Hand-over after the visit to the warehouse operator.

They want a self-driving robot that finds its way by camera, drives under a pick cart, lifts it with its whole deck and takes it to a picker. A mast on the robot shows the order on a touchscreen, prints labels and reads the picker's badge. It also needs room for pens and a hand scanner.

- **Volume and price:** 150 a year; a middle-priced product.
- **Performance:** 600 kg payload, 1.5 m/s, 8 hours on a 48 V battery.
- **Their carts:** 710 mm clear between the legs, 700 mm long, underside 350 mm above the floor, loaded top at most 700 mm. Some bear flat on the deck, some on four feet near its corners. The load's centre may lie 50 mm off the middle. Raise them at least 30 mm.
- **Aisles:** turn on the spot within a 1.2 m circle; at most 1.1 m long over everything.
- **Own mass:** at most 200 kg, for the mezzanine.
- **Floor:** dry indoor concrete, with steps and dips of 5 mm.
- **Stations:** stop within 10 mm. Printed codes are already stuck to the floor there.
- **Screen:** its middle between 1.0 and 1.4 m high, deck up or down. People will lean on it; allow 200 N down at any point.
- **Existing charging docks:** two sprung contacts, one 32 mm above the other, midway at 147 mm above the floor, 48 V and 30 A. They meet one end of the robot and may land 30 mm to either side.
- **Safety:** people walk among the robots, so ISO 3691-4 applies. The load must stay up when power fails. A dead robot must be pushed out of the aisle and its load let down.

Processes and suppliers are open.

The designer's answer:

**What the carts and the floor ask**

The cart fixes the body. With 710 mm between its legs I make the robot 650 mm wide over the bumpers, 30 mm free on each side. The lowered deck stands at 330 mm and rises 60 mm, so a cart at 350 mm is lifted 40 mm.

I budget 150 kg for the robot. Adding up the pieces gives about 171 kg, so I size for 770 kg laden, or 7,550 N. Accelerating that at 0.5 m/s² takes 385 N and rolling about 150 N: some 540 N at the tyres.

**Keeping grip without lifting a wheel**

Two drive wheels in the middle let the robot turn on the spot; four castors steady it. Six wheels on a rigid frame lose, because a 5 mm dip leaves a drive wheel hanging. Sprung drive wheels lose too. At a friction of 0.5 they need 1,080 N of spring force, and the empty robot weighs only 1,680 N, so the castors would keep 600 N between them.

Instead each drive wheel shares a rocking arm with the front castor on its side. The pivot lies 210 mm ahead of the axle and 130 mm behind the castor's swivel. The drive wheels then carry about a quarter of the weight, empty or laden. In the worse direction the castors trail 35 mm the wrong way. The pivots carry 375/585 of the weight and the drive wheels 95/305 of that, or 1,510 N. That gives 755 N of pull, or 675 N with the load 50 mm to the rear, against 540 N. Each arm swings 2.5 degrees, 9 mm at the wheel.

Both arms turn on one hardened 35 mm shaft. On an uneven floor, with the load 50 mm to one side, one arm may take 4.5 kN, 87 mm outside the frame: 392 N m, or 93 MPa. The price is that the chassis can tip about this line, so it lies only as far back as grip demands.

**Drive units that leave the middle free**

540 N is 24 N m per 180 mm wheel. A 48 V, 750 W servo motor gives 2.4 N m; through 16:1 that is 38 N m, about 35 after losses. At 1.5 m/s the wheel turns at 159 rpm and the motor at 2,550 of its 3,000 rpm.

A motor in line with the axle doesn't fit. It is 165 mm long and a planetary gearbox adds some 60 mm. From the wheel's inner face, 245 mm out, they would reach to 20 mm from the mid-plane, where the lift must stand. So the motor lies behind the axle and drives through two spur stages, 33:110 and 15:72, in the milled aluminium arm. The gears are case-hardened and run in grease. Two taper roller bearings carry each wheel. On a level floor no castor sees more than about 2 kN, and each is rated for 300 kg.

**Lifting from one point**

Payload, deck and friction come to 6.4 kN. A scissor folded to 10 degrees would need 6.4/tan 10° = 36 kN sideways. Four corner screws need four nuts and a long belt to keep them in step. I use one central 32 x 5 ball screw and let four 30 mm posts take all tilt. A tube with a cardan joint at each end stands between nut and deck, so the nut sees only thrust and torque.

The screw needs 6,400 x 0.005/2π = 5.1 N m, 5.7 with losses. A 400 W gearmotor and a 2:1 toothed belt give about 20 N m; the servo drive limits the current to what screw and frame bear, 12 kN rated. Its short peak of 18 kN, should the deck jam, is still to be tested. The screw has its own 12 N m spring brake, so the load stays up even if the belt breaks.

Braking 600 kg at 2 m/s² puts 300 N on each post. With the deck up the load's centre may stand 600 mm above the shelf that holds the post: 180 N m. A load 50 mm off centre adds 74 N m, and the post sees about 96 MPa.

Under the deck, two 90 x 50 x 3 box beams in S355 carry outriggers and edge rails for carts that stand on corner feet. I estimate 2 mm of sag and 215 MPa at the worst corner, still to be tested.

**A head that people lean on**

The mast is an aluminium extrusion of 186 x 64 mm, two halves from one die. Plastic shells alone would creep under leaning hands, so four aluminium stays and two spars carry the console past them. 200 N at a corner of the screen puts 254 N on one spar, 264 mm beyond its rear stay. That is 67 N m, or 155 MPa at the screw hole, in 6061-T6.

**Making 150 a year**

The chassis and lift frame are mostly laser-cut plate and sawn hollow section, welded and powder coated. Welding pulls the posts out of line, so their holes in shelves and floor are reamed afterwards in one set-up. The pivot holes are reamed in line too. Shims take up the chassis's width. Shafts, hubs and joints are turned. Covers and rims are vacuum-formed ABS, with draft on their returns. The head and console have flanges and bosses that forming can't give, so they are moulded, and so are the holders; those tools are dear at this volume.

**Power, sight and cables**

A 48 V, 30 Ah battery holds 1,440 Wh, 8 hours at a mean of 180 W. Two safety scanners at opposite corners see all round under the deck's rim. Depth cameras look out of both ends, and a downward camera reads the floor codes. A bumper switch runs round the body. Scanners and bumper ask for a controlled stop; the stop buttons also drop two contactors in series.

The harness follows the two long ribs. Each arm has a slack motor cable, and four clamped loops rise to the deck.

**Assembly and service**

The frame gets its posts and pivot shaft first, then the computer and the lift drive. The drive units, built on the bench, slide on from the sides. Trays, battery and covers follow. The finished deck is lowered over the posts, the guide sleeves are let down into it, and the head comes last. Battery, fuses and contactors lie under a hatch in the deck; the belt is changed through the floor.

**Check against the brief**

- **600 kg payload:** met by calculation on a level floor, with 2 of 2.9 kN on a castor; missed over dips, as below; corner feet to be tested.
- **1.5 m/s:** met, at 2,550 of the motor's 3,000 rpm.
- **8 hours:** not shown: 180 W leaves nothing to spare, and rolling laden at 1.5 m/s takes 225 W alone. The mean over a shift is to be worked out and tested; above 180 W the battery must grow.
- **Carts:** met. 650 mm wide in 710; 819 mm of deck for their 700; raised 40 mm. The head starts to flare at 790 mm, above the 700 mm load.
- **Load 50 mm off centre:** I estimate that the rear castors stay down in a full brake stop while the load's centre is below 1.04 m. A 700 mm cart, raised, keeps it below 0.74 m. To be tested.
- **Turning circle:** met, 1,042 mm.
- **Length:** met, 977 mm over the stop buttons.
- **Own mass:** met at about 171 kg, above my own budget; to be weighed.
- **5 mm steps and dips:** missed with the present castors, and still to be tested. Drive wheels and front castors follow with the 9 mm of swing, but the chassis stands on four points, the two pivots and the two rear castors. If one rear castor hangs over a dip, the other can see 3.7 kN and a front one 3.1 kN, more than their 300 kg. 3.7 kN is 377 kg, so before release all four must be replaced by castors rated for at least 450 kg at 1.5 m/s, a fifth more, as the robot isn't weighed yet. They must be no taller than the present 130 mm, for the right arm already swings up to within 6 mm of a scanner's shelf; whether such castors are sold is to be checked. The model still has the present ones. The lowest point clears the floor by 16 mm, so this is a robot for flat floors. From rest a 100 mm castor needs 0.48 of its load to climb 5 mm: 1.6 kN for the front pair, against 755 N of grip. Steps therefore need a run-up, to be tested.
- **Stopping within 10 mm:** to be tested.
- **Screen height:** met, 1,128 mm lowered and 1,188 mm raised.
- **Leaning, 200 N:** spars and stays hold by calculation; the sheet and shell that reach beyond them at the screen's corners are to be tested.
- **Labels, badges, pens and hand scanner:** met, by a printer and card reader in the head and two holders on its sides.
- **Docks:** not shown. Two contacts 32 mm apart at 147 mm, with 92 mm of clear face between their screws, suit dock contacts up to 32 mm wide that reach 14 mm behind the bumper's face; the operator must be asked for both sizes.
- **ISO 3691-4:** to be assessed. The weak spot is the rim, which comes down to 5 mm above the scanners; the deck is lowered only while both scanners' fields are clear. A carried cart's legs stand in those fields, which have to be worked out round them.
- **Load held without power:** met by the screw's brake, 12 N m against 5.1; the gearmotor's brake needs 0.32 N m, still to be specified.
- **Dead robot:** not shown; the gears' drag and the deck's sinking speed are to be worked out, and pushing the robot and lowering a load with the main pack flat are to be tested. A key switch lifts the wheels' brakes or lets the deck sink. On the main pack alone it would be useless once that is flat, until a charger is plugged in, and the hand-winding hole in the deck is out of reach under a cart. So the key switch has a small reserve battery of its own, which the robot keeps charged. It holds 22.4 V x 0.6 Ah = 13.4 Wh; I count on 80% of that, which feeds the switch's full 40 W for 16 minutes. The lift's servo drive shorts its motor when off, which slows the sinking deck. At the wheels that would drag, so the two wheel drives leave their motors open, and whoever pushes has the 150 N of rolling and the drag of the gears against him. The reserve battery keeps the key switch live even with the main switch locked off, so whoever services the robot must keep the key on him.
- **Middle price:** not costed.

design.py (build123d, millimetres) builds the pieces and their assembly, and ends with product, the parts list, where each made piece names the folder of its shop programs. Its other words: bodies: what moves as one, the first standing still; joins: how the copies of a body hold; joints: a tree, each at 0 in the pose drawn; stops: copies that meet at the end of a range; couples: gears, screws, belts and cables; rolls: how it runs on the floor; cables: drawn only; order: each copy with the way it comes from, and how far; show: about six seconds of the product at work; along: threaded on before the wire is fixed; bends: pressed aside as the other moves; carries: the load of its use; yearly: how many are made in a year; spec: the ratings, loads, sizes and flows of such a product; drives: what moves each axis; tools: tool points with their payload. Part 1 of 5:

FILE: design.py
"""Vision-guided warehouse robot for 600 kg: two drive wheels on load-sharing bogies, four castors, a lifting deck and a mast with touchscreen."""
import functools
import math

from build123d import *


# ---- Body. X runs away from the mast; the origin lies on the floor between the drive wheels.
LENGTH, WIDTH, CORNER = 920, 620, 130
CX, CY = LENGTH / 2 - CORNER, WIDTH / 2 - CORNER  # centres of the plan's corners
SEAM, SEAM_GAP = 326, 0.8
COVER_T, COVER_IN = 3, CORNER - 3
SHOULDER_Z, SHELF_RISE, NECK_R, NECK_TOP = 194, 3, 66, 268  # the neck ends a finger's width under the lift frame
WRAP = 88  # the end covers stop short of a quarter turn, for draft
RIM_Z, RIM_TOP, MAT_TOP = 263, 329, 330
MAT_T, DECK_T, DECK_INSET = 3, 5, 8.5
DECK_Z = MAT_TOP - MAT_T - DECK_T
BUMPER_H, BUMPER_OUT, RAIL_T, RAIL_Z, RAIL_END = 24, 15, 4, 35, 20
BUMPER_LEAD, LEAD_HOLE = 125, 6  # hole for the switch strip's lead
SIDE_RAIL_SCREWS, STRIP_SCREWS, END_RAIL_SCREWS = (-305, -270, 270, 305), (-110, 110), (-150, 0, 150)
CORNER_SCREWS, STRIP_WRAP = (30, 75), 82  # degrees round each corner: the end rail's screws, and the steel strip behind it
CHARGE_Z, CHARGE_W, CHARGE_H, CHARGE_SCREW = 147, 160, 60, 71
CONTACT_W, CONTACT_H, CONTACT_T, CONTACT_PITCH, CONTACT_SCREW = 128, 24, 6, 32, 52
MAIN_SWITCH_Y, CHARGE_SOCKET_Y, RELEASE_Y = -36, 6, 43  # on the rear panel
SHELF_HOLE, SHELF_HOLES = 6, [(410, -22), (410, 22)]
BUTTON_Z, STOP_Y, START_Y, BUTTON_HOLE = 300, 122, -112, 22.3  # standard 22 mm panel hole
WINDOW_Z, WINDOW_H, WINDOW_TOP, WINDOW_FOOT, CAMERA_EARS = 285, 21, 96, 120, 58
SIDE_CAMERA_Z, SIDE_CAMERA_EARS, LENS_HOLE = 298, 27, 14.5
LIDAR_OUT, LIDAR_Z, LIDAR_W, LIDAR_D, LIDAR_BODY, LIDAR_TOP = 93, 164, 62, 46, 41, 258  # on the corner's diagonal

# ---- Welded chassis
FLOOR_Z, FLOOR_T = 22, 6
FLOOR_TOP = FLOOR_Z + FLOOR_T
RIB_Y, RIB_T, RIB_TOP, RIB_END, RIB_NOSE = 102, 4, 250, 440, 186
RIB_OUT, BULKHEAD_X = RIB_Y + RIB_T, RIB_END + RIB_T
MOTOR_ARCH, WELL_X, WELL_Y = (90, 184, 148), (-185, 188), 174  # a drive unit slides in from the side, its motor through the rib
CROSS_X, STRIP_T, STRIP_H, LUG_T = (-112, 244), 6, 20, 8  # each side strip is screwed to two lugs, so that the drive unit behind it comes out
SILL_Z, FRONT_PLATE_SCREWS = 50, [(s * 118, z) for s in (-1, 1) for z in (75, 145)]  # over this sill the front bulkhead opens to the controls
LUG_X = sum(SIDE_RAIL_SCREWS[2:]) / 2
CASTOR_X, CASTOR_Y, CASTOR_D, CASTOR_W, CASTOR_TRAIL, CASTOR_H = 340, 200, 100, 38, 35, 130
CASTOR_HOLES = [(x, y) for x in (-40, 40) for y in (-30, 30)]  # standard 80 x 60 castor plate
SHELF_T, SHELF_Y, POST_SHELF_Y, WING_Y = 8, 252, 168, 225
SHELF_TOP = CASTOR_H + SHELF_T
SIDE_MAGNET, SIDE_MAGNET_Z, END_MAGNET, END_MAGNET_AT = 25, 110, 20, (165, 135)  # they steady the covers above the rails' screws
BRACKET_T, LIDAR_FOOT, LIDAR_SCREWS = 4, [(77, 39), (96, 48)], [(LIDAR_OUT, -20), (LIDAR_OUT, 20)]
WING_TOP = LIDAR_Z - BRACKET_T
GROMMET_D, RIB_GROMMETS = 28, [(-284, 210), (-90, 96), (-100, 210), (137, 225), (122, 194)]
HATCH_X, HATCH_OPENING, HATCH_T = -42, (168, 110), 2  # under the lift belt
FLOOR_CAMERA_X, FLOOR_WINDOW, LENS_WAY = 81, (50, 90), 30  # the lens stands 84 high on the centre line, and sees 68 x 120 of the floor
HATCH_SCREWS = [(x, y) for x in (-100, -10, 80) for y in (-62, 62)]

# ---- Drive unit. Its own z is the distance from the robot's mid-plane
WHEEL_D, WHEEL_W, TRACK, RIM_D = 180, 50, 540, 150
AXLE_Z, WHEEL_IN = WHEEL_D / 2, (TRACK - WHEEL_W) / 2
FAST_M, FAST_TEETH, SLOW_M, SLOW_TEETH, SLOW_SHIFT, BACKLASH = 1, (33, 110), 1.5, (15, 72), 0.3, 0.08
LAY_X = SLOW_M * sum(SLOW_TEETH) / 2
MOTOR_X = LAY_X + FAST_M * sum(FAST_TEETH) / 2
PIVOT_X, PIVOT_Z, PIVOT_D, SWING = -210, 65, 35, 2.5  # of the bogie; the chassis tips about this line, so it lies as far forward as the tyres' grip allows
CASE_IN, CASE_W, CASE_FLOOR, CASE_H, CASE_END, LID_T = 178, 50, 12, 64, 179, 12
CASE_OUT, CASE_MID = CASE_IN + CASE_W, CASE_IN + CASE_W / 2
LID_SCREWS = [(x, s * y) for x, y in ((-52, 52), (33, 57), (122, 52)) for s in (1, -1)] + [(169, 0)]
LID_DOWELS = [(-57, 30), (150, -40)]
DOWEL_SLOT = 8  # the second dowel of each pair stands in a slot that long and only clocks, so that the holes' distance may stray
MOTOR_PCD, MOTOR_SPIGOT, MOTOR_SHAFT = 90, 70, 19  # standard 80 mm servo flange
HUB_SPIGOT, HUB_PCD, HUB_L, WHEEL_PCD = 58, 74, 50, 60
CUP_IN, CUP_OUT, SEAL_AT, AXLE_END, AXLE_FLANGE, DISC_T = 244, 255, 271, 211, 279, 8
FAST_AT, FAST_W, SLOW_AT, SLOW_W, PINION_AT, PINION_L, LAY_AT = 192, 12, 207, 18, 184, 29.5, 181
CHEEK_T, CHEEK_W, CHEEK_TOP, BUSH_FLANGE, END_FLOAT = 10, 80, 100, 2, 0.2
BEARING_SHIM = 0.5  # as the gap between the pressed-on cones is measured, a pack of 0.5 to 1.3 is chosen that leaves the axle 0.02 to 0.07 of end play
PIVOT_SHIM = 2  # as the welded chassis is measured over its cheeks, a pack of 0 to 4 is chosen for each side that leaves the rocker 0.3 to 0.5 of float
ARM_T, ARM_X, ARM_EAR, ARM_THREAD = 12, (-248, -158), (-344, -300), 20  # the ear runs in a slot of the rib, which ends the swing both ways
ARM_SCREWS, ARM_DOWELS = [(x, CASE_MID + y) for x in (-236, -172) for y in (-13, 13)], [(x, CASE_MID) for x in (-220, -188)]
BUFFER, BUFFER_AT, BUFFER_GAP = (25, 13), (sum(ARM_EAR) / 2, 114), 3  # it catches a pitching chassis before the ear meets the rib
BUFFER_SEAT = (32, 26, 8)  # the control tray is lowered between the two seats, 1 clear of each
BUFFER_SEAT_Z = CASTOR_H + ARM_T + BUFFER[1] + BUFFER_GAP

# ---- Lift
STROKE, OVERRUN, LEAD = 60, 1, 5
BELT_PITCH, BELT_W, BELT_TEETH, PULLEY_TEETH, BELT_SPAN, PULLEY_Z = 5, 25, 75, (24, 48), 95.59, 33  # standard HTD 5M
BASE_Z, BASE_T, BASE_FRONT, MOTOR_PLATE_T = 76, 12, -135, 6
BASE_TOP = BASE_Z + BASE_T
PILLARS = [(x, y) for x in (-112, -40, 28) for y in (-84, 84)]
TENSION_SCREWS = [(x, y) for x in (-22, 22) for y in (-48, 48)]
GUARD_X, GUARD_TOP = (-145, 47), 72
GEARBOX_PCD, HOUSING_PCD, RETAINER_PCD, HOUSING_SPIGOT = 70, 87, 63, 64
THRUST_Z, THRUST_W, SCREW_TOP, NUT_Z, NUT_L, NUT_FLANGE = 84, 15, 270, 148, 52, 12
LOCK_NUT_H, NUT_SPACER_L, DRAW, SPANNER_ROOM = 7, 5, 3, (50, 4)  # the thread runs on past the lock nut, into its spacer; the recess takes a KM5 socket
HAND_KEY, KEY_WAY = (10, 12), 20  # a hexagon socket in the screw's top winds the lift by hand, through a hole in yoke and deck
TUBE_D, TUBE_BORE, FORK_T, PIN_Z, PRONG_W = 80, 52, 12, 28, 26  # the thrust tube has a cardan joint at each end, so the nut takes thrust and torque alone
CROSS_RING, PIN_D, PIN_L, PIN_IN, PIN_SEAT, PIN_EYE = (36, 51.4), 12, 20, 18.5, 11.98, 12.1  # the pins are pressed into the prongs, and rock in the greased rings
NUT_TOP = NUT_Z + NUT_L
RETAINER_T, BRAKE_D, BRAKE_H, BRAKE_PCD = 8, 100, 20, 90  # the screw's own brake holds the deck without the belt
THRUST_TOP = THRUST_Z + 2 * THRUST_W
BRAKE_Z = THRUST_TOP + RETAINER_T
NUT_HOLES = [(32.5 * math.cos(math.radians(a)), 32.5 * math.sin(math.radians(a))) for a in (0, 45, 135, 180, 225, 315)]  # DIN 69051 flange
POST_X, POST_Y, POST_D, POST_TOP, STOP_T, BUSH_D, BUSH_L = (-150, 210), 142, 30, 319, 6, 34, 30
POST_SPIGOT, POST_SUNK = 14, 5  # a post's spigot stands in the floor, in a hole that is reamed after welding, in line with the shelf's
POSTS = [(x, s * POST_Y) for x in POST_X for s in (-1, 1)]
SLEEVE_Z, SLEEVE_D, SLEEVE_FLANGE, SLEEVE_PCD = SHELF_TOP + OVERRUN, 50, 76, 62
SLEEVE_FOOT, TRIP = 11, 2  # the step above a sleeve's foot passes a switch this far before each end of the stroke
SWITCH_Z = (SLEEVE_Z + SLEEVE_FOOT + TRIP, SLEEVE_Z + SLEEVE_FOOT + STROKE - TRIP)
BEAM_W, BEAM_H, BEAM_T, BEAM_R, BEAM_L = 90, 50, 3, 6, 762  # standard hollow section
YOKE_W, YOKE_T, YOKE_R, NOSE_H, NOSE_T, NOSE_X = 130, 8, 16, 28, 4, (290, 456.5)  # the end beam carries the mast
YOKE_Z, WEB_Z, BEAM_IN, BEAM_Z = DECK_Z - YOKE_T, DECK_Z - NOSE_T, POST_Y - BEAM_W / 2, DECK_Z - BEAM_H / 2
BEAM_SCREWS = (-360, -70, 70, 360)
EDGE_W, EDGE_H, EDGE_T, EDGE_R, EDGE_L, EDGE_Y = 40, 20, 2, 4, 800, 261  # standard hollow section, under the deck's sides, where a cart bears
OUTRIGGER_X, OUTRIGGER_T = (-315, -105, 105, 315), 6
BEAM_HOLE, BEAM_HOLE_X, TAIL_HOLE_Y = 25, -200, 120  # the deck's cables run inside the beams
DECK_HATCH_X, DECK_HATCH_W, DECK_HATCH_SCREWS = (70, 379), 240, [(x, y) for x in (100, 350) for y in (-111, 111)]  # under the mat, over fuses and battery
SKIRT_T, SKIRT_R, SKIRT_Z, SKIRT_NOTCH, TAB_W, TAB_OUT = 2, 58, 200, 290, 30, 13
SIDE_TABS, END_TAB = (-200, 200), 150
CLEAT_IN, SIDE_CLEATS, END_CLEATS = 18, (-290, -100, 100, 290), (-157, 157)

# ---- Mast and head
MAST_X, MAST_D, MAST_W, MAST_R, MAST_T, MAST_GAP = -404, 64, 186, 18, 3, 0.4
COLLAR_OUT, COLLAR_TOP = 4, 338
PORT_X, PORT_Y = 19, (-73, 0, 73)  # screw ports of the profile
MAST_SCREWS = [(s * PORT_X, y) for s in (-1, 1) for y in PORT_Y]
MAST_CABLES = [(0, -37), (0, 37)]
FLARE_Z = 790  # the flared back is a piece of its own from here up
DOOR_Z, HEAD_TOP, HEAD_T, FLANGE_T, BROW_R, MOUTH_W = 895, 1040, 3, 4, 630, 184
HEAD_DRAFT, RIB_DRAFT, FLANK_SLOPE = 1.5, 0.6, 1 / 4
ROOT_R, FOOT_GAP = HEAD_T / 2, 8.5  # the mouldings' inside corners, and how far a shell's foot stays from the seam, for the leads
BACK_SLOPE, BACK_BLEND, FLANK_Z, FLANK_BLEND, CORNER_GROWTH = 5 / 8, 62, 890, 20, 2 / 7
LIMITER_D, LIMITER_L, LIMITER_FLANGE, CUSHION_T, INSERT_D = 11, 6, 1.5, 2.5, 5  # each steel sleeve clamps a shell's foot through a rubber washer, squeezed by a sixth
STAY_D, STAY_THREADS, STUD_L, STUD_IN = 16, [(8, 20), (5, 15)], 40, 16  # four stays carry the console on the mast, past the plastic shells
SPAR_T, SPAR_H, SPAR_X, SPAR_SHORT = 12, (20, 15), -431, 7  # two spars lie on them, under table and screen
PANEL_W, PANEL_Z, SLOT_Z, SLOT_W, SLOT_H, LENS_Z = 125, 803, 995, 119, 13, 881
HOOD_W, HOOD = 96, [(0, 860), (-17, 829), (-1, 805)]  # its side view, from the mast's face
CONSOLE_X, CONSOLE_W, CONSOLE_T, KNEE_X, LEAN, SCREEN_L = -459, 264, 30, -243, 45, 173
CONSOLE_TOP, PLATE_T = HEAD_TOP + CONSOLE_T, 2
GLASS_W, GLASS_H, GLASS_AT = 226, 144, 82
LID_X, LID_L, LID_W, LID_SHEET, PAD_L, PAD_W = -349, 182, 234, 1.5, 76, 122
LID_NOTCH, MAGNET_D = (24, 16), 6  # a finger hooks under the lid here, at the edge under the screen
CONSOLE_SCREWS = [(x, y) for x in (-425, -275) for y in (-100, 100)]
MAGNETS = [(x, y) for x in (-395, -305) for y in (-105, 105)]
HOLDER_X, HOLDER_TOP, HOLDER_W, HOLDER_OUT, HOLDER_H = -343, 1036, 116, 84, 88
STAYS = [(MAST_X + s * PORT_X, y) for s in (-1, 1) for y in PORT_Y[::2]]
PRINTER_Z, PRINTER_SCREWS = 955, [(MAST_X, y) for y in PORT_Y[::2]]
ROUTER_AT, AERIAL_Z, AERIAL_L = (-334, -76), 990, 50  # its aerials hang in the plastic flare, clear of the steel body and the load

# ---- Electrics. A unit's size is along its ears, across, high.
EAR, EAR_T, SOCKET = 9, 2, 6
DRIVE, COMPUTER, SAFETY, ROUTER, CONVERTER = (80, 120, 32), (150, 160, 55), (80, 70, 50), (58, 25, HEAD_TOP - AERIAL_Z), (86, 62, 34)
CONTACTOR, PRECHARGE, FUSES, SENSOR, SPEAKER, DECK_HUB, DECK_BOX = (40, 38, 50), (44, 36, 30), (54, 50, 50), (40, 36, 30), (70, 56, 32), (54, 50, 34), (66, 50, 34)
FUSE_BOX, RELEASE_SUPPLY, RESERVE = (44, 30, 30), (60, 40, 26), (60, 30, 56)
DRIVE_AT, INNER_AT, COMPUTER_AT, CONVERTERS_AT, ACCESS_D = (10, 190), (-58, 153), (-312, 0), [(282, -172), (352, -172)], 10
CHOPPER_AT, RELEASE_SUPPLY_AT = (CONVERTERS_AT[0][0], -CONVERTERS_AT[0][1]), (410, 45)
RESERVE_AT = (398, -48)  # between the battery and the main switch's leads
INERTIAL_AT, SPEAKER_AT, DECK_HUB_AT, DECK_BOX_AT = (-30, -142), (-30, 142), (-93, -50), (-93, 45)
TRAY_T, TRAY_W, TRAY_LUG, TRAY_LUG_Y = 4, 200, (20, 19.5, 6), 92  # the trays lie on lugs, 2 clear of each rib
TRAY_Z, TRAY_X, TRAY_L, TRAY_SCREWS = 119, -300, 190, [(x, s * TRAY_LUG_Y) for s in (-1, 1) for x in (-385, -217)]
POWER_Z, POWER_X, POWER_L, POWER_SCREWS = 174, 118, 128, [(x, s * TRAY_LUG_Y) for s in (-1, 1) for x in (64, 172)]
BOARD, BOARD_AT, BOARD_T, STANDOFF = (150, 80), (-310, -46), 1.6, 10
BOARD_HOLES = [(x * (BOARD[0] / 2 - 5), y * (BOARD[1] / 2 - 5)) for x in (-1, 1) for y in (-1, 1)]
BOARD_PLUGS = [(x, -29) for x in (-55, -38, -21, -5, 11, 52)] + [(x, 29) for x in (-59, -47, -22, 6, 28, 52)] + [(28, -29)]
SAFETY_AT, PRECHARGE_AT, FUSES_AT, FUSE_BOX_AT, CONTACTORS_AT = (-315, 55), (82, -58), (137, 65), (85, 18), [(137, y) for y in (-66, -24, 18)]
BATTERY, TERMINAL_STEP, BATTERY_X, PAN_T, PAD_T, PAD_SQUEEZE = (190, 160, 270), (46, 56), 282, 2, 4, 1  # the strap's lugs are welded to a height gauge that stands in the pan
BATTERY_Z = FLOOR_TOP + PAN_T
LOOP_X, LOOP_Z, LOOP_Y, CLAMP_H, CLAMP_AXIS = (-222, -275), 215, (-19.5, -6.5, 6.5, 19.5), 20.5, 13  # where the four loops are clamped, on the chassis and on the deck
STRAP_X, STRAP_Y, STRAP_POST = 292, 88, 60  # the strap's screws stand between the lift beams, under the hatch
STRAP_SCREWS = [(STRAP_X, s * STRAP_Y) for s in (-1, 1)]

PITCH = {3: 0.5, 4: 0.7, 5: 0.8, 6: 1, 8: 1.25}
CLEAR = {3: 3.4, 4: 4.5, 5: 5.5, 6: 6.6, 8: 9}
FOOT = (Align.CENTER, Align.CENTER, Align.MIN)
LEAD_IN, EDGE_BREAK, SIDES = 0.5, 0.3, (-1, 1)
UNDERSIDE = Plane((0, 0, 0), (1, 0, 0), (0, 0, -1))


# ---- Sketches and features that many pieces share
def outline(points, plane=Plane.XY):
    """A polygon; a third number rounds that corner."""
    with BuildSketch(plane, mode=Mode.PRIVATE) as sketch:
        Polygon(*[p[:2] for p in points], align=None)
        for p in points:
            if len(p) > 2:
                fillet(sketch.vertices().sort_by_distance((p[0], p[1], 0))[0], p[2])
    return sketch.sketch


def rounded(width, height, radius, at=(0, 0)):
    with BuildSketch(mode=Mode.PRIVATE) as sketch:
        with Locations(at):
            RectangleRounded(width, height, radius)
    return sketch.sketch


def slot(length, width, at=(0, 0), rotation=0):
    with BuildSketch(mode=Mode.PRIVATE) as sketch:
        with Locations(at):
            SlotOverall(length, width, rotation=rotation)
    return sketch.sketch


def mirrored(half):
    """An outline from its upper half."""
    return half + [(p[0], -p[1], *p[2:]) for p in reversed(half)]


def circle_of(diameter, count, start=0):
    return [(diameter / 2 * math.cos(a), diameter / 2 * math.sin(a)) for a in (math.radians(start + 360 * k / count) for k in range(count))]


def moved(points, x, y):
    return [(x + p[0], y + p[1]) for p in points]


def ears(size, at=(0, 0), across=False):
    """Where the two screws of an electrical unit go."""
    reach = size[0] / 2 + EAR
    return moved([(0, -reach), (0, reach)] if across else [(-reach, 0), (reach, 0)], *at)


def diagonal(points):
    """Points along and across a corner's diagonal, in the plan."""
    return [(CX + (u - v) * math.sqrt(0.5), CY + (u + v) * math.sqrt(0.5)) for u, v in points]


def spun(section):
    """A solid of revolution about Z from its half section (radius, z)."""
    return Solid.revolve(Face(Wire.make_polygon([(r, 0, z) for r, z in section])), 360, Axis.Z)


def cut(tool, points, plane=Plane.XY):
    """Sinks a tool that points to -z at the points of a plane."""
    add([tool.moved(plane.location * Pos(*p)) for p in points], mode=Mode.SUBTRACT)


def bore(d, depth):
    return spun([(0, 0), (d / 2, 0), (d / 2, -depth), (0, -depth)])


def seat(d, depth):
    """A bore with a lead-in."""
    return spun([(0, 0), (d / 2 + LEAD_IN, 0), (d / 2, -LEAD_IN), (d / 2, -depth), (0, -depth)])


def drilled(d, depth):
    return spun([(0, 0), (d / 2, 0), (d / 2, -depth), (0, -depth - 0.3 * d)])


def tapped(d, depth):
    """A blind thread, its core drilled three pitches deeper."""
    core, deep = (d - PITCH[d]) / 2, depth + 3 * PITCH[d]
    return spun([(0, 0), (d / 2, 0), (d / 2, -depth), (core, -depth), (core, -deep), (0, -deep - 0.6 * core)])


def countersunk(d, depth, run_out=0):
    head, hole = 1.12 * d, CLEAR[d] / 2  # ISO 10642
    return spun([(0, run_out), (head + run_out, run_out), (hole, hole - head), (hole, -depth), (0, -depth)])


def holes(d, points):
    with Locations(*points):
        Circle(d / 2, mode=Mode.SUBTRACT)


def folded(path, t, plane=Plane.XZ, r=None):
    """The section of a sheet that is bent along a middle line, with an inside radius of one thickness."""
    ways = [(Vector(*b) - Vector(*a)).normalized() for a, b in zip(path, path[1:])]
    left, right, r = [], [], r or t
    for p, a, b in zip(path, ways[:1] + ways, ways + ways[-1:]):
        out = Vector(-a.Y - b.Y, a.X + b.X) * (t / 2 / (1 + a.dot(b)))
        turn = a.cross(b).Z
        radii = ((), ()) if abs(turn) < 1e-6 else ((r,), (r + t,)) if turn > 0 else ((r + t,), (r,))
        left.append((p[0] + out.X, p[1] + out.Y, *radii[0]))
        right.append((p[0] - out.X, p[1] - out.Y, *radii[1]))
    return outline(right + left[::-1], plane)


def channel(width, leg, t):
    """The middle line of a U whose web lies on z = 0 with its outside."""
    side, web = (width - t) / 2, math.copysign(t / 2, leg)
    return [(-side, leg), (-side, web), (side, web), (side, leg)]


def gear_outline(module, teeth, shift=0):
    """Involute teeth of 20 degrees, one of them on +x."""
    alpha, pitch = math.radians(20), module * teeth / 2
    base, tip, root = pitch * math.cos(alpha), pitch + module * (1 + shift), pitch - module * (1.25 - shift)
    half = (module * (math.pi / 2 + 2 * shift * math.tan(alpha)) - BACKLASH) / (2 * pitch) + math.tan(alpha) - alpha
    start = max(base, root)
    flank = [(r, half - math.tan(math.acos(base / r)) + math.acos(base / r)) for r in (start, (start + tip) / 2, tip)]
    edges = []
    for k in range(teeth):
        at = lambda r, a: Vector(r, 0).rotate(Axis.Z, math.degrees(a) + 360 * k / teeth)
        foot = flank[0][1]
        edges += [Edge.make_three_point_arc(*[at(r, s * a) for r, a in flank]) for s in (-1, 1)]
        edges += [Edge.make_line(at(tip, -flank[2][1]), at(tip, flank[2][1])), Edge.make_line(at(root, foot), at(root, 2 * math.pi / teeth - foot))]
        if base > root:
            edges += [Edge.make_line(at(root, s * foot), at(base, s * foot)) for s in (-1, 1)]
    return Face(Wire(edges))


def hub_keyway(width, reach, side=1):
    """A DIN 6885 keyway right through a hub, toward +x or -x."""
    with Locations((side * reach / 2, 0, 0)):
        Box(reach, width, 400, mode=Mode.SUBTRACT)


def shaft_keyway(width, length, floor, middle, side=1):
    """A DIN 6885 keyseat in a shaft along Z, toward +x or -x."""
    extrude(Plane.YZ.offset(side * floor) * slot(length, width, (0, middle), 90), side * (width + 2), mode=Mode.SUBTRACT)


def end_band(section, seam=SEAM + SEAM_GAP / 2):
    """A section (radius, z) led round the +x end of the body, from seam to seam."""
    c, n = math.cos(math.radians(WRAP)), math.sin(math.radians(WRAP))
    with BuildPart(mode=Mode.PRIVATE) as band:
        add(bent_bar(section, WRAP))
        for s in (1, -1):
            extrude(outline(section, Plane((CX, s * CY, 0), (c, s * n, 0), (s * n, -c, 0))), CX - seam + 8, dir=(-n, s * c, 0))
        split(bisect_by=Plane.YZ.offset(seam))
    return band.part


def bent_bar(section, wrap):
    """The same along the +x end, and so many degrees round each corner."""
    with BuildPart(mode=Mode.PRIVATE) as bar:
        extrude(outline(section, Plane((CX, -CY, 0), (1, 0, 0), (0, -1, 0))), 2 * CY, dir=(0, 1, 0))
        for s in SIDES:
            revolve(outline(section, Plane((CX, s * CY, 0), (1, 0, 0), (0, -1, 0))), Axis((CX, s * CY, 0), (0, 0, s)), wrap)
    return bar.part


def side_band(section, seam=SEAM - SEAM_GAP / 2):
    """The same section along the +y side."""
    with BuildPart(mode=Mode.PRIVATE) as band:
        extrude(outline(section, Plane((0, CY, 0), (0, 1, 0), (1, 0, 0))), seam, both=True)
    return band.part


END_FACE = Plane((LENGTH / 2, 0, 0), (0, 1, 0), (1, 0, 0))  # x along Y, y up
SIDE_FACE = Plane((0, WIDTH / 2, 0), (-1, 0, 0), (0, 1, 0))
CORNER_WAYS = [(s, Vector(1, 0, 0).rotate(Axis.Z, s * angle)) for s in SIDES for angle in CORNER_SCREWS]
END_SCREWS = [Plane((LENGTH / 2, y, RAIL_Z), z_dir=(1, 0, 0)) for y in END_RAIL_SCREWS] + [Plane(Vector(CX, s * CY, RAIL_Z) + out * CORNER, z_dir=out) for s, out in CORNER_WAYS]  # on the cover, z outward


# ---- Chassis. Upright plates are drawn as seen from the side, y up.
def make_floor():
    with BuildPart() as floor:
        with BuildSketch():
            RectangleRounded(2 * (CX + COVER_IN), 2 * (CY + COVER_IN), COVER_IN + 1)
            holes(177, [(sx * CASTOR_X, sy * CASTOR_Y) for sx in SIDES for sy in SIDES])  # the castors' sweep
            with Locations(*[(sum(WELL_X) / 2, s * (WELL_Y + WIDTH / 4)) for s in SIDES]):
                RectangleRounded(WELL_X[1] - WELL_X[0], WIDTH / 2, 10, mode=Mode.SUBTRACT)
            holes(POST_SPIGOT, POSTS)
            holes(12.3, PILLARS)
            holes(4, ears(COMPUTER, COMPUTER_AT, True) + ears(SENSOR, INERTIAL_AT) + ears(SPEAKER, SPEAKER_AT) + ears(RELEASE_SUPPLY, RELEASE_SUPPLY_AT, True) + ears(RESERVE, RESERVE_AT, True) + HATCH_SCREWS)
            add(outline(mirrored([(HATCH_X + s * HATCH_OPENING[0] / 2, HATCH_OPENING[1] / 2, r) for s, r in ((-1, 10), (1, 45))])[::-1]), mode=Mode.SUBTRACT)
            add(rounded(*FLOOR_WINDOW, 10, (FLOOR_CAMERA_X, 0)), mode=Mode.SUBTRACT)
        extrude(amount=FLOOR_T)
    return floor.part


def make_belt_hatch():
    """A clear pane: it is the floor camera's window too."""
    front, back = HATCH_X - HATCH_OPENING[0] / 2 - 8, FLOOR_CAMERA_X + FLOOR_WINDOW[0] / 2 + 8
    with BuildPart() as hatch:
        with BuildSketch():
            with Locations(((front + back) / 2, 0)):
                RectangleRounded(back - front, HATCH_OPENING[1] + 30, 12)
            holes(CLEAR[4], HATCH_SCREWS)
        extrude(amount=HATCH_T)
    return hatch.part


def swung(x, z, angle):
    """The height of a point of the bogie, once its wheel has dropped by that angle."""
    return PIVOT_Z + (z - PIVOT_Z) * math.cos(math.radians(angle)) - (x - PIVOT_X) * math.sin(math.radians(angle))


def main_rib(own_holes):
    """One plate from end to end, arched over the motor."""
    front, back, crown = MOTOR_ARCH
    low, high = swung(ARM_EAR[0], CASTOR_H, -SWING), swung(ARM_EAR[0], CASTOR_H + ARM_T, SWING)
    end = [(RIB_END, FLOOR_TOP), (RIB_END, RIB_NOSE), (380, RIB_NOSE, 10), (330, RIB_TOP, 10)]
    with BuildPart(mode=Mode.PRIVATE) as rib:
        with BuildSketch():
            add(outline([(front, FLOOR_TOP), (front, crown, 20), (back, crown, 20), (back, FLOOR_TOP), *end, *[(-p[0], *p[1:]) for p in end[::-1]]]))
            add(rounded(ARM_EAR[1] - ARM_EAR[0] + 16, high - low, 3, (sum(ARM_EAR) / 2, (low + high) / 2)), mode=Mode.SUBTRACT)
            with Locations((BUFFER_AT[0], CASTOR_H)):
                Rectangle(BUFFER_SEAT[0] + 0.4, BUFFER_SEAT_Z + BUFFER_SEAT[2] - CASTOR_H, align=(Align.CENTER, Align.MIN), mode=Mode.SUBTRACT)
            holes(PIVOT_D, [(PIVOT_X, PIVOT_Z)])
            holes(GROMMET_D, RIB_GROMMETS)
            holes(4, ears(DRIVE, DRIVE_AT, True))
            for d, points in own_holes:
                holes(d, points)
        extrude(amount=RIB_T)
    return rib.part


def make_right_rib():  # with the lift's end switches, and the driver's way to the screws of the lift's servo drive
    return main_rib([(12.5, [(POST_X[0], z) for z in SWITCH_Z]), (ACCESS_D, ears(DRIVE, INNER_AT, True))])


def make_left_rib():
    return main_rib([(4, ears(DRIVE, INNER_AT, True))])


def make_buffer_seat():
    with BuildPart() as pad:
        Box(*BUFFER_SEAT, align=FOOT)
    return pad.part


def make_cross_rib():
    with BuildPart() as rib:
        with BuildSketch():
            add(outline([(RIB_OUT, FLOOR_TOP), (SHELF_Y, FLOOR_TOP), (SHELF_Y, CASTOR_H), (RIB_OUT, CASTOR_H)]))
            with Locations(((RIB_OUT + SHELF_Y) / 2, (FLOOR_TOP + CASTOR_H) / 2)):
                SlotOverall(90, 44, mode=Mode.SUBTRACT)
        extrude(amount=RIB_T)
    return rib.part


def make_post_rib():
    with BuildPart() as rib:
        extrude(outline([(RIB_OUT, FLOOR_TOP), (POST_SHELF_Y, FLOOR_TOP), (POST_SHELF_Y, CASTOR_H), (RIB_OUT, CASTOR_H)]), RIB_T)
    return rib.part


def bulkhead_outline():
    """Its wings carry the ends of the castor shelves and of the lidar shelves."""
    middle = RIB_OUT + 6
    side = [(middle, FLOOR_TOP), (middle, SILL_Z, 10), (WING_Y, 120, 10), (WING_Y, WING_TOP + 6, 5), (middle, WING_TOP + 6, 5), (middle, RIB_NOSE, 5)]
    return outline(side + [(-p[0], *p[1:]) for p in side[::-1]])


def panel_openings():
    with Locations((0, CHARGE_Z)):
        RectangleRounded(126, 52, 5, mode=Mode.SUBTRACT)  # room for the contact studs, or the switches
    with Locations(*[(0, z) for z in (62, 78, 94)]):
        SlotOverall(140, 8, mode=Mode.SUBTRACT)  # air
    holes(4, [(s * CHARGE_SCREW, CHARGE_Z) for s in SIDES])


def make_bulkhead():
    with BuildPart() as bulkhead:
        with BuildSketch():
            add(bulkhead_outline())
            panel_openings()
        extrude(amount=RIB_T)
    return bulkhead.part


def make_front_bulkhead():
    with BuildPart() as bulkhead:
        with BuildSketch():
            add(bulkhead_outline())
            add(rounded(2 * RIB_Y - 2, RIB_NOSE, 8, (0, SILL_Z + RIB_NOSE / 2)), mode=Mode.SUBTRACT)
            holes(5, FRONT_PLATE_SCREWS)
        extrude(amount=RIB_T)
    return bulkhead.part


def make_front_plate():
    """It carries the charging plate, ties the ribs' ends, and comes off to let the control tray and the computer out."""
    with BuildPart() as plate:
        with BuildSketch():
            add(rounded(2 * FRONT_PLATE_SCREWS[-1][0] + 20, RIB_NOSE - SILL_Z, 8, (0, (RIB_NOSE + SILL_Z) / 2)))
            panel_openings()
            holes(CLEAR[5], FRONT_PLATE_SCREWS)
        extrude(amount=TRAY_T)
    return plate.part


def make_castor_shelf():
    """Welded on three edges: to rib, cross rib and bulkhead."""
    with BuildPart() as shelf:
        with BuildSketch():
            add(outline([(WELL_X[1], RIB_OUT), (RIB_END, RIB_OUT), (RIB_END, WING_Y - 6), (400, SHELF_Y, 20), (CROSS_X[1] - 6, SHELF_Y, 5), (CROSS_X[1] - 6, POST_SHELF_Y, 8), (WELL_X[1], POST_SHELF_Y, 8)]))
            holes(8, moved(CASTOR_HOLES, CASTOR_X, CASTOR_Y))
            holes(POST_D, POSTS[3:])
            holes(4, [(x, -y) for at in CONVERTERS_AT for x, y in ears(CONVERTER, at, True)])
        extrude(amount=SHELF_T)
    return shelf.part


def make_post_shelf():
    front = POST_X[0] - 22
    with BuildPart() as shelf:
        with BuildSketch():
            add(outline([(front, RIB_OUT), (CROSS_X[0], RIB_OUT), (CROSS_X[0], POST_SHELF_Y), (front, POST_SHELF_Y, 8)]))
            holes(POST_D, POSTS[1:2])
        extrude(amount=SHELF_T)
    return shelf.part


def make_lidar_shelf():
    with BuildPart() as shelf:
        with BuildSketch():
            add(outline([(360, RIB_OUT), (RIB_END, RIB_OUT), (RIB_END, WING_Y - 6), (425, 258, 20), (368, 298, 10), (344, 280, 10), (344, 240, 20)]))
            holes(5, diagonal(LIDAR_FOOT))
        extrude(amount=RIB_T)
    return shelf.part


def edge_strip(screws, hole, t):
    with BuildPart(mode=Mode.PRIVATE) as strip:
        with BuildSketch():
            Rectangle(2 * (screws[-1] + RAIL_END), STRIP_H, align=(Align.CENTER, Align.MIN))
            holes(hole, [(x, RAIL_Z - FLOOR_TOP) for x in screws])
        extrude(amount=t)
    return strip.part


def make_side_strip():
    with BuildPart() as strip:
        add(edge_strip(SIDE_RAIL_SCREWS, CLEAR[4], STRIP_T))
        cut(bore(4, STRIP_T), [(x, RAIL_Z - FLOOR_TOP, STRIP_T) for x in STRIP_SCREWS])
    return strip.part


def make_strip_lug():
    """Its upright takes a magnet of the side cover."""
    with BuildPart() as lug:
        add(edge_strip([x - LUG_X for x in SIDE_RAIL_SCREWS[2:]], 4, LUG_T))
        extrude(rounded(SIDE_MAGNET + 3, SIDE_MAGNET_Z + SIDE_MAGNET / 2 + 1.5 - FLOOR_TOP, 5, (0, (SIDE_MAGNET_Z + SIDE_MAGNET / 2 + 1.5 - FLOOR_TOP) / 2)), LUG_T)
    return lug.part


def make_end_strip():
    """It backs the cover, and takes the rail's screws, round both corners."""
    inner, top = COVER_IN - STRIP_T, FLOOR_TOP + STRIP_H
    with BuildPart() as strip:
        add(bent_bar([(inner, FLOOR_TOP), (COVER_IN, FLOOR_TOP), (COVER_IN, top), (inner, top)], STRIP_WRAP))
        for place in END_SCREWS:
            cut(bore(4, 2 * STRIP_T), [(0, 0)], place)
        cut(bore(LEAD_HOLE, 2 * STRIP_T), [(BUMPER_LEAD, RAIL_Z)], END_FACE)
    return strip.part


CHEEK_THREAD = CHEEK_TOP - PIVOT_Z - PIVOT_D / 2 + 1


def make_cheek():
    """It thickens the rib round the pivot shaft, which a set screw locks."""
    with BuildPart() as cheek:
        with BuildSketch():
            add(outline([(PIVOT_X + s * CHEEK_W / 2, *p) for s, p in ((-1, [FLOOR_TOP]), (1, [FLOOR_TOP]), (1, [CHEEK_TOP, 25]), (-1, [CHEEK_TOP, 25]))]))
            holes(PIVOT_D, [(PIVOT_X, PIVOT_Z)])
        extrude(amount=CHEEK_T)
        cut(bore(5, CHEEK_THREAD), [(PIVOT_X, -CHEEK_T / 2)], Plane((0, CHEEK_TOP, 0), (1, 0, 0), (0, 1, 0)))
    return cheek.part


PILLAR_H, PILLAR_THREAD = BASE_Z - FLOOR_TOP, (8, 16)
PILLAR = [(0, -5), (5.5, -5), (6, -4.5), (6, 0), (12, 0), (12, PILLAR_H), (0, PILLAR_H)]


def make_lift_pillar():
    with BuildPart() as pillar:
        add(spun(PILLAR))
        cut(tapped(*PILLAR_THREAD), [(0, 0, PILLAR_H)])
    return pillar.part


PAN_PATHS = [channel(size + 2 * PAN_T + 1, 30, PAN_T) for size in BATTERY[:2]]
PAN_WALL = 140


def make_battery_pan():
    with BuildPart() as pan:
        extrude(folded(PAN_PATHS[0], PAN_T), PAN_WALL / 2, both=True)
        extrude(folded(PAN_PATHS[1], PAN_T, Plane.YZ), PAN_WALL / 2, both=True)
    return pan.part


STRAP_Z = BATTERY_Z + BATTERY[2] + PAD_T - PAD_SQUEEZE
STRAP_W, PAD_SIZE, PAD_Y = 32, (30, 40), 58


def make_battery_strap():
    """A bar across the battery, on two posts."""
    with BuildPart() as strap:
        with BuildSketch():
            add(rounded(STRAP_W, 2 * STRAP_Y + 13, 6, (STRAP_X, 0)))
            holes(CLEAR[5], STRAP_SCREWS)
        extrude(amount=TRAY_T)
    return strap.part


def make_battery_pad():
    with BuildPart() as pad:
        with BuildSketch():
            RectangleRounded(*PAD_SIZE, 4)
        extrude(amount=PAD_T)
    return pad.part


def rib_lug(thread_d, y):
    length, reach, t = TRAY_LUG
    with BuildPart(mode=Mode.PRIVATE) as lug:
        with BuildSketch():
            add(outline([(-length / 2, RIB_Y), (-length / 2, RIB_Y - reach, 5), (length / 2, RIB_Y - reach, 5), (length / 2, RIB_Y)]))
            holes(thread_d, [(0, y)])
        extrude(amount=t)
    return lug.part


def make_tray_lug():
    return rib_lug(4, TRAY_LUG_Y)


def make_strap_lug():
    return rib_lug(5, STRAP_Y)


def tray(x, length, screws, own_holes):
    with BuildPart(mode=Mode.PRIVATE) as plate:
        with BuildSketch():
            add(rounded(length, TRAY_W, 5, (x, 0)))
            holes(5.5, screws)  # wide, for the welded lugs' scatter
            for d, points in own_holes:
                holes(d, points)
        extrude(amount=TRAY_T)
    return plate.part


def make_control_tray():
    return tray(TRAY_X, TRAY_L, TRAY_SCREWS, [(3, moved(BOARD_HOLES, *BOARD_AT)), (4, ears(SAFETY, SAFETY_AT)), (CLEAR[4], [(LOOP_X[0], 0)])])


def make_power_tray():
    return tray(POWER_X, POWER_L, POWER_SCREWS, [(4, [p for at in CONTACTORS_AT for p in ears(CONTACTOR, at)] + ears(FUSES, FUSES_AT) + ears(PRECHARGE, PRECHARGE_AT, True) + ears(FUSE_BOX, FUSE_BOX_AT, True))])


CLAMP_POST_L, CLAMP_POST_THREAD = LOOP_Z - CLAMP_AXIS - TRAY_Z - TRAY_T, (4, 8)
CLAMP_POST = [(0, 0), (7.5, 0), (8, 0.5), (8, CLAMP_POST_L - 0.5), (7.5, CLAMP_POST_L), (0, CLAMP_POST_L)]


def make_clamp_post():
    with BuildPart() as post:
        add(spun(CLAMP_POST))
        for end in (UNDERSIDE, Plane.XY.offset(CLAMP_POST_L)):
            cut(tapped(*CLAMP_POST_THREAD), [(0, 0)], end)
    return post.part


def make_io_board():
    with BuildPart() as board:
        with BuildSketch():
            Rectangle(*BOARD)
            holes(3.2, BOARD_HOLES)
        extrude(amount=BOARD_T)
    return board.part


def make_lidar_bracket():
    """It goes in with its lidar, and is screwed down beside it, through the opening in the cover."""
    with BuildPart() as bracket:
        with BuildSketch():
            add(outline([(71, -28, 5), (112, -28, 5), (112, 30, 10), (98, 59, 6), (68, 45, 6), (71, 20, 20)]))
            holes(6, LIDAR_FOOT)  # wide, so that the beam can be aimed
        extrude(amount=BRACKET_T)
        cut(countersunk(4, BRACKET_T), LIDAR_SCREWS, UNDERSIDE)
    return bracket.part


# ---- Drive unit: all shafts lie on one line, so the left unit is the right one turned over, but for its rocker
CASE_OUTLINE = [(CASE_END, 44, 8), (135, CASE_H, 20), (-CASE_H, CASE_H, 12)]
MOTOR_SCREWS, HUB_SCREWS, WHEEL_SCREWS = moved(circle_of(MOTOR_PCD, 4, 45), MOTOR_X, 0), circle_of(HUB_PCD, 6, 30), circle_of(WHEEL_PCD, 6)
LAY_BEARING, LAY_W, LAY_RELIEF = 32, 9, 26  # H7 seat of a 6002: its outer ring slides
LID_SEAT, WAVE_H = 10, 1.6  # a wave washer in the cover's seat takes up the layshaft's end play
LAY_FAR = CASE_OUT + LID_SEAT - WAVE_H - LAY_W
BUSH_SEAT, PINION_HOLE, SPIGOT_DEEP, DOWEL_IN, DOWEL_DEEP, CASE_THREAD = 39, 38, 3.5, 10, (12, 8), 15
GEAR_ROOM = [(0, 116), (LAY_X, 116), (MOTOR_X, 44)]  # x, diameter
ARM_SEAT, PIVOT_DROP, ROCKER_HOLE, ROCKER_HOLES = CASTOR_H - AXLE_Z, PIVOT_Z - AXLE_Z, 44, [(-95, -10), (-150, -10)]  # heights are over the axle
ROCKER_NOSE = [(-100, ARM_SEAT, 20), (ARM_X[0], ARM_SEAT, 3), (ARM_X[0], PIVOT_DROP - 29, 30), (-50, -CASE_H, 100)]


def rocker_outline(up):
    """Gear case, and the nose that carries the castor arm; `up` is 1 for the right unit and -1 for the left."""
    corners = CASE_OUTLINE + ROCKER_NOSE + mirrored(CASE_OUTLINE)[4:]
    return outline([(x, up * y, r) for x, y, r in corners][::up])


def gear_room():
    with BuildSketch(mode=Mode.PRIVATE) as room:
        for x, d in GEAR_ROOM:
            with Locations((x, 0)):
                Circle(d / 2)
        fillet([v for v in room.vertices() if abs(v.Y) > 1], 3)
    return room.sketch


def rocker(up):
    top, floor, seat_of_arm = Plane.XY.offset(CASE_W), Plane.XY.offset(CASE_FLOOR), Plane((0, up * ARM_SEAT, -CASE_IN), (1, 0, 0), (0, up, 0))
    with BuildPart(mode=Mode.PRIVATE) as case:
        extrude(rocker_outline(up), CASE_W)
        extrude(floor * gear_room(), CASE_W, mode=Mode.SUBTRACT)
        cut(seat(LAY_BEARING, LAY_W), [(LAY_X, 0)], floor)
        cut(bore(LAY_RELIEF, LAY_W + 1), [(LAY_X, 0)], floor)
        cut(bore(PINION_HOLE, CASE_FLOOR), [(MOTOR_X, 0)], floor)
        cut(seat(MOTOR_SPIGOT, SPIGOT_DEEP), [(MOTOR_X, 0)], UNDERSIDE)
        cut(bore(6, CASE_FLOOR), MOTOR_SCREWS[1:3], UNDERSIDE)
        cut(tapped(6, CASE_THREAD), MOTOR_SCREWS[::3], UNDERSIDE)
        for face, way in ((top, up), (UNDERSIDE, -up)):
            cut(seat(BUSH_SEAT, CASE_W / 2), [(PIVOT_X, way * PIVOT_DROP)], face)
        cut(bore(ROCKER_HOLE, CASE_W), [(x, up * y) for x, y in ROCKER_HOLES], top)
        cut(tapped(6, CASE_THREAD), LID_SCREWS, top)
        cut(drilled(6, DOWEL_DEEP[0]), LID_DOWELS, top)
        cut(tapped(8, ARM_THREAD), [(x, -up * y) for x, y in ARM_SCREWS], seat_of_arm)
        cut(drilled(6, DOWEL_DEEP[0]), [(x, -up * y) for x, y in ARM_DOWELS], seat_of_arm)
    return case.part


def make_right_rocker():
    return rocker(1)


def make_left_rocker():
    return rocker(-1)


def dowel_slot(dowels):
    """It takes the second dowel, and points at the first."""
    (x0, y0), (x1, y1) = dowels
    return slot(DOWEL_SLOT, 6, (x1, y1), math.degrees(math.atan2(y1 - y0, x1 - x0)))


def make_castor_arm():
    """Drawn in the plan for the left side, and turned over for the right."""
    nose, inner, outer = -CASTOR_X - 52, CASTOR_Y - 44, CASTOR_Y + 44
    with BuildPart() as arm:
        with BuildSketch():
            add(outline([(ARM_X[1], CASE_IN, 6), (ARM_X[1], CASE_OUT, 6), (ARM_X[0], SHELF_Y, 60), (nose, outer, 10), (nose, inner, 10), (ARM_EAR[0], inner, 10), (ARM_EAR[0], RIB_Y - 1),
                         (ARM_EAR[1], RIB_Y - 1), (ARM_EAR[1], inner, 15), (ARM_X[0] - 12, POST_SHELF_Y + 4, 30)]))
            holes(8, moved(CASTOR_HOLES, -CASTOR_X, CASTOR_Y))
            holes(CLEAR[8], ARM_SCREWS)
            holes(6, ARM_DOWELS[:1])
            add(dowel_slot(ARM_DOWELS), mode=Mode.SUBTRACT)
            holes(8, [BUFFER_AT])
        extrude(amount=ARM_T)
    return arm.part


def make_gear_cover():
    with BuildPart() as cover:
        with BuildSketch():
            add(outline(mirrored(CASE_OUTLINE)))
            holes(6, HUB_SCREWS)
        extrude(amount=LID_T)
        cut(seat(HUB_SPIGOT, LID_T), [(0, 0, LID_T)])
        cut(seat(LAY_BEARING, LID_SEAT), [(LAY_X, 0)], UNDERSIDE)
        cut(drilled(6, DOWEL_DEEP[1]), [(x, -y) for x, y in LID_DOWELS[:1]], UNDERSIDE)
        extrude(dowel_slot(LID_DOWELS), DOWEL_DEEP[1], mode=Mode.SUBTRACT)
        cut(countersunk(6, LID_T), LID_SCREWS, Plane.XY.offset(LID_T))
    return cover.part


HUB_FIT, CUP_FIT, ORING_AT, HUB_FLANGE = HUB_SPIGOT / 2 - 0.015, 23.48, 5, 8
HUB = [(24, 0), (HUB_FIT - 0.8, 0), (HUB_FIT, 0.8), (HUB_FIT, LID_T), (44, LID_T), (44, LID_T + HUB_FLANGE - 0.5), (43.5, LID_T + HUB_FLANGE), (31, LID_T + HUB_FLANGE),
       (31, HUB_L - 1), (30, HUB_L), (24, HUB_L), (CUP_FIT, HUB_L - 0.5), (CUP_FIT, CUP_OUT - CASE_OUT), (20.5, CUP_OUT - CASE_OUT), (20.5, CUP_IN - CASE_OUT), (CUP_FIT, CUP_IN - CASE_OUT), (CUP_FIT, 0.5)]
ORING_GROOVE = (27.5, ORING_AT - 1.4, ORING_AT + 1.4)  # for an O-ring 55 x 2


def make_wheel_hub():
    r, z0, z1 = ORING_GROOVE
    with BuildPart() as hub:
        add(spun(HUB))
        add(spun([(r, z0), (30, z0), (30, z1), (r, z1)]), mode=Mode.SUBTRACT)
        cut(bore(CLEAR[6], HUB_FLANGE), HUB_SCREWS, Plane.XY.offset(LID_T + HUB_FLANGE))
    return hub.part


AXLE_FLANGE_T, AXLE_FIT, SEAL_LAND = 8, 25.014 / 2, 15  # m5 in the 32005 bearings
AXLE_SEAT, AXLE_DISC = CUP_OUT + 15 - AXLE_END, AXLE_FLANGE - AXLE_END
AXLE = [(0, 0), (12, 0), (AXLE_FIT, 0.5), (AXLE_FIT, AXLE_SEAT), (14.5, AXLE_SEAT), (SEAL_LAND, AXLE_SEAT + 0.8), (SEAL_LAND, AXLE_DISC), (38, AXLE_DISC), (38, AXLE_DISC + 7.5), (37.5, AXLE_DISC + 8),
        (14.98, AXLE_DISC + 8), (14.98, AXLE_DISC + 14), (14, AXLE_DISC + 15), (0, AXLE_DISC + 15)]
AXLE_THREAD = (8, 18)
AXLE_KEY, LAY_KEY, PINION_KEY = (8, 28, 8.5, 8), (5, 12, 5.5, 16), (6, 25, 6, 20.5)  # of the keyseat: width, length, floor, middle
AXLE_KEY_L = 18  # two square-ended keys in open seats: 35 MPa on their flanks at the rated torque, 99 at the peak


def make_axle():
    with BuildPart() as axle:
        add(spun(AXLE))
        for side in SIDES:
            shaft_keyway(*AXLE_KEY, side)
        cut(tapped(*AXLE_THREAD), [(0, 0)], UNDERSIDE)
        cut(bore(6, AXLE_FLANGE_T), WHEEL_SCREWS, Plane.XY.offset(AXLE_DISC + AXLE_FLANGE_T))
    return axle.part


def ring(inner, outer, length, edge=0.3):
    """The half section of a ring with broken outer edges."""
    return [(inner / 2, 0), (outer / 2 - edge, 0), (outer / 2, edge), (outer / 2, length - edge), (outer / 2 - edge, length), (inner / 2, length)]

BEARING_SPACER, AXLE_WASHER, HEAVY_WASHER, STOP_WASHER = ring(25.2, 30, CUP_OUT - CUP_IN - BEARING_SHIM), ring(CLEAR[8], 34, 4), ring(CLEAR[6], 26, 3), ring(CLEAR[6], BUSH_D + 4, STOP_T)


def make_bearing_spacer():
    with BuildPart() as spacer:
        add(spun(BEARING_SPACER))
    return spacer.part


def make_axle_washer():
    with BuildPart() as washer:
        add(spun(AXLE_WASHER))
    return washer.part


def make_heavy_washer():
    with BuildPart() as washer:
        add(spun(HEAVY_WASHER))
    return washer.part


def tip_radius(module, teeth, shift=0):
    return module * (teeth / 2 + 1 + shift)


def hobbed(module, teeth, shift, start, width):
    """Leaves only the teeth of a blank's rim."""
    blank = Face(Wire.make_circle(tip_radius(module, teeth, shift) + 1), [gear_outline(module, teeth, shift).outer_wire()])
    add(Solid.extrude(blank.moved(Pos(0, 0, start)), (0, 0, width)), mode=Mode.SUBTRACT)


SLOW_TIP, FAST_TIP = tip_radius(SLOW_M, SLOW_TEETH[1], -SLOW_SHIFT), tip_radius(FAST_M, FAST_TEETH[1])
LAY_TIP, PINION_TIP = tip_radius(SLOW_M, SLOW_TEETH[0], SLOW_SHIFT), tip_radius(FAST_M, FAST_TEETH[0])
SLOW_L, SLOW_RECESS, SLOW_BORE, FAST_BORE = CUP_IN - 15 - SLOW_AT, 3.5, 12.5, 8.5
SLOW_GEAR = [(18, 0), (SLOW_TIP, 0), (SLOW_TIP, SLOW_W), (18, SLOW_W), (18, SLOW_L), (13, SLOW_L), (SLOW_BORE, SLOW_L - 0.5), (SLOW_BORE, SLOW_RECESS), (18, SLOW_RECESS)]
FAST_GEAR = [(9, 0), (FAST_TIP, 0), (FAST_TIP, FAST_W), (9, FAST_W), (FAST_BORE, FAST_W - 0.5), (FAST_BORE, 0.5)]
LAY_SEAT, LAY_TEETH, LAY_BACK = FAST_AT + FAST_W - LAY_AT, (SLOW_AT - 1 - LAY_AT, SLOW_W + 2), LAY_FAR - LAY_AT
JOURNAL, GEAR_SEAT, PINION_BORE = 15.011 / 2, 17.03 / 2, MOTOR_SHAFT / 2  # k6 in the 6002 bearings, a press under the gear
LAYSHAFT = [(0, 0), (7, 0), (JOURNAL, 0.5), (JOURNAL, LAY_W), (8.2, LAY_W), (GEAR_SEAT, LAY_W + 0.5), (GEAR_SEAT, LAY_SEAT), (9.6, LAY_SEAT), (9.6, LAY_TEETH[0]), (LAY_TIP, LAY_TEETH[0]), (LAY_TIP, sum(LAY_TEETH)),
            (9.6, sum(LAY_TEETH)), (9.6, LAY_BACK), (JOURNAL, LAY_BACK), (JOURNAL, LAY_BACK + LAY_W - 0.5), (7, LAY_BACK + LAY_W), (0, LAY_BACK + LAY_W)]
PINION_TEETH = (FAST_AT - 1 - PINION_AT, FAST_W + 2)
PINION = [(10, 0), (15, 0), (15, PINION_TEETH[0]), (PINION_TIP, PINION_TEETH[0]), (PINION_TIP, sum(PINION_TEETH)), (15, sum(PINION_TEETH)), (15, PINION_L), (PINION_BORE, PINION_L), (PINION_BORE, 0.5)]
SLOW_KEYWAY, FAST_KEYWAY, PINION_KEYWAY = (8, 15.8), (5, 10.8), (6, 12.3)
GEAR_HOLES = (20, circle_of(68, 6, 30))  # lighten both wheels


def make_output_gear():
    with BuildPart() as gear:
        add(spun(SLOW_GEAR))
        for side in SIDES:
            hub_keyway(*SLOW_KEYWAY, side)
        cut(bore(GEAR_HOLES[0], SLOW_W), GEAR_HOLES[1], Plane.XY.offset(SLOW_W))
        hobbed(SLOW_M, SLOW_TEETH[1], -SLOW_SHIFT, 0, SLOW_W)
    return gear.part


def make_first_gear():
    with BuildPart() as gear:
        add(spun(FAST_GEAR))
        hub_keyway(*FAST_KEYWAY)
        cut(bore(GEAR_HOLES[0], FAST_W), GEAR_HOLES[1], Plane.XY.offset(FAST_W))
        hobbed(FAST_M, FAST_TEETH[1], 0, 0, FAST_W)
    return gear.part


def make_layshaft():
    with BuildPart() as shaft:
        add(spun(LAYSHAFT))
        shaft_keyway(*LAY_KEY)
        hobbed(SLOW_M, SLOW_TEETH[0], SLOW_SHIFT, *LAY_TEETH)
    return shaft.part


def make_motor_pinion():
    with BuildPart() as pinion:
        add(spun(PINION))
        hub_keyway(*PINION_KEYWAY)
        hobbed(FAST_M, FAST_TEETH[0], 0, *PINION_TEETH)
    return pinion.part


TYRE_SEAT, RIM_LIP, LIP_R = (RIM_D + 0.18) / 2, 2.5, RIM_D / 2 + 2  # the tyre's steel band is pressed on up to the lip
WHEEL_RIM = [(68, -RIM_LIP), (LIP_R - LEAD_IN, -RIM_LIP), (LIP_R, LEAD_IN - RIM_LIP), (LIP_R, -EDGE_BREAK), (LIP_R - EDGE_BREAK, 0), (TYRE_SEAT, 0), (TYRE_SEAT, WHEEL_W - 2), (RIM_D / 2 - 0.7, WHEEL_W),
             (15 + LEAD_IN, WHEEL_W), (15, WHEEL_W - LEAD_IN), (15, WHEEL_W - DISC_T + 0.5), (15.5, WHEEL_W - DISC_T), (64, WHEEL_W - DISC_T), (67, WHEEL_W - DISC_T - 3), (67, 1 - RIM_LIP)]


def make_wheel_rim():
    with BuildPart() as rim:
        add(spun(WHEEL_RIM))
        cut(countersunk(6, DISC_T), WHEEL_SCREWS, Plane.XY.offset(WHEEL_W))
    return rim.part


SHAFT_END, SHAFT_FIT, SHAFT_THREAD = CASE_OUT + BUSH_FLANGE + END_FLOAT, PIVOT_D / 2 - 0.01, (8, 18)
PIVOT_SHAFT = [(0, -SHAFT_END), (SHAFT_FIT - 1, -SHAFT_END), (SHAFT_FIT, 1 - SHAFT_END), (SHAFT_FIT, SHAFT_END - 1), (SHAFT_FIT - 1, SHAFT_END), (0, SHAFT_END)]
COLLAR_Y, COLLAR_D, PIVOT_WASHER_T = RIB_OUT + CHEEK_T + PIVOT_SHIM, 45, 5
COLLAR_L = CASE_IN - BUSH_FLANGE - END_FLOAT - COLLAR_Y
PIVOT_COLLAR, PIVOT_WASHER = ring(PIVOT_D + 0.2, COLLAR_D, COLLAR_L, LEAD_IN), ring(CLEAR[8], 48, PIVOT_WASHER_T)


def make_pivot_shaft():
    """One shaft for both bogies, so that their overhung loads balance in it and don't bend the ribs."""
    with BuildPart() as shaft:
        add(spun(PIVOT_SHAFT))
        for end in (UNDERSIDE, Plane.XY):
            cut(tapped(*SHAFT_THREAD), [(0, 0, SHAFT_END)], end)
    return shaft.part


def make_pivot_collar():
    with BuildPart() as collar:
        add(spun(PIVOT_COLLAR))
    return collar.part


def make_pivot_washer():
    with BuildPart() as washer:
        add(spun(PIVOT_WASHER))
    return washer.part


# ---- Lift
def make_lift_base():
    """The gearbox slides in its fork, to tension the belt; its tongue carries the floor camera."""
    fork, front, back = 36 - BELT_SPAN, BASE_FRONT, GUARD_X[1] - 1
    with BuildPart() as base:
        with BuildSketch():
            add(outline(mirrored([(FLOOR_CAMERA_X + 19, 40, 8), (back + 10, 40, 10), (back, RIB_Y - 3, 12), (front, RIB_Y - 3, 12), (front, 31.5, 3), (fork, 31.5, 5)])))
            holes(6, HOUSING_SCREWS + moved(TENSION_SCREWS, -BELT_SPAN, 0))
            holes(CLEAR[8], PILLARS)
            add(slot(2 * LENS_WAY, LENS_WAY, (FLOOR_CAMERA_X + LENS_WAY / 2, 0)), mode=Mode.SUBTRACT)
            holes(4, ears(SENSOR, (FLOOR_CAMERA_X, 0), True))
        extrude(amount=BASE_T)
        cut(seat(HOUSING_SPIGOT, BASE_T), [(0, 0, BASE_T)])
    return base.part


def make_belt_guard():
    """A wall from rib to rib at each end of the belt; it also stiffens the floor under the lift."""
    with BuildPart() as guard:
        extrude(outline([(-RIB_Y, FLOOR_TOP), (RIB_Y, FLOOR_TOP), (RIB_Y, GUARD_TOP), (-RIB_Y, GUARD_TOP)]), RIB_T)
    return guard.part


def make_motor_plate():
    with BuildPart() as plate:
        with BuildSketch():
            RectangleRounded(74, 124, 8)
            holes(50.4, [(0, 0)])  # standard 60 mm gearbox flange
            holes(CLEAR[5], circle_of(GEARBOX_PCD, 4, 45))
            with Locations(*TENSION_SCREWS):
                SlotOverall(18, CLEAR[6], mode=Mode.SUBTRACT)
        extrude(amount=MOTOR_PLATE_T)
    return plate.part


HOUSING_H, HOUSING_FIT, HOUSING_FLANGE = THRUST_TOP - BASE_Z - 0.1, HOUSING_SPIGOT / 2 - 0.02, 10
HOUSING_SCREWS, RETAINER_SCREWS, RETAINER_THREAD = circle_of(HOUSING_PCD, 6), circle_of(RETAINER_PCD, 4, 45), 10
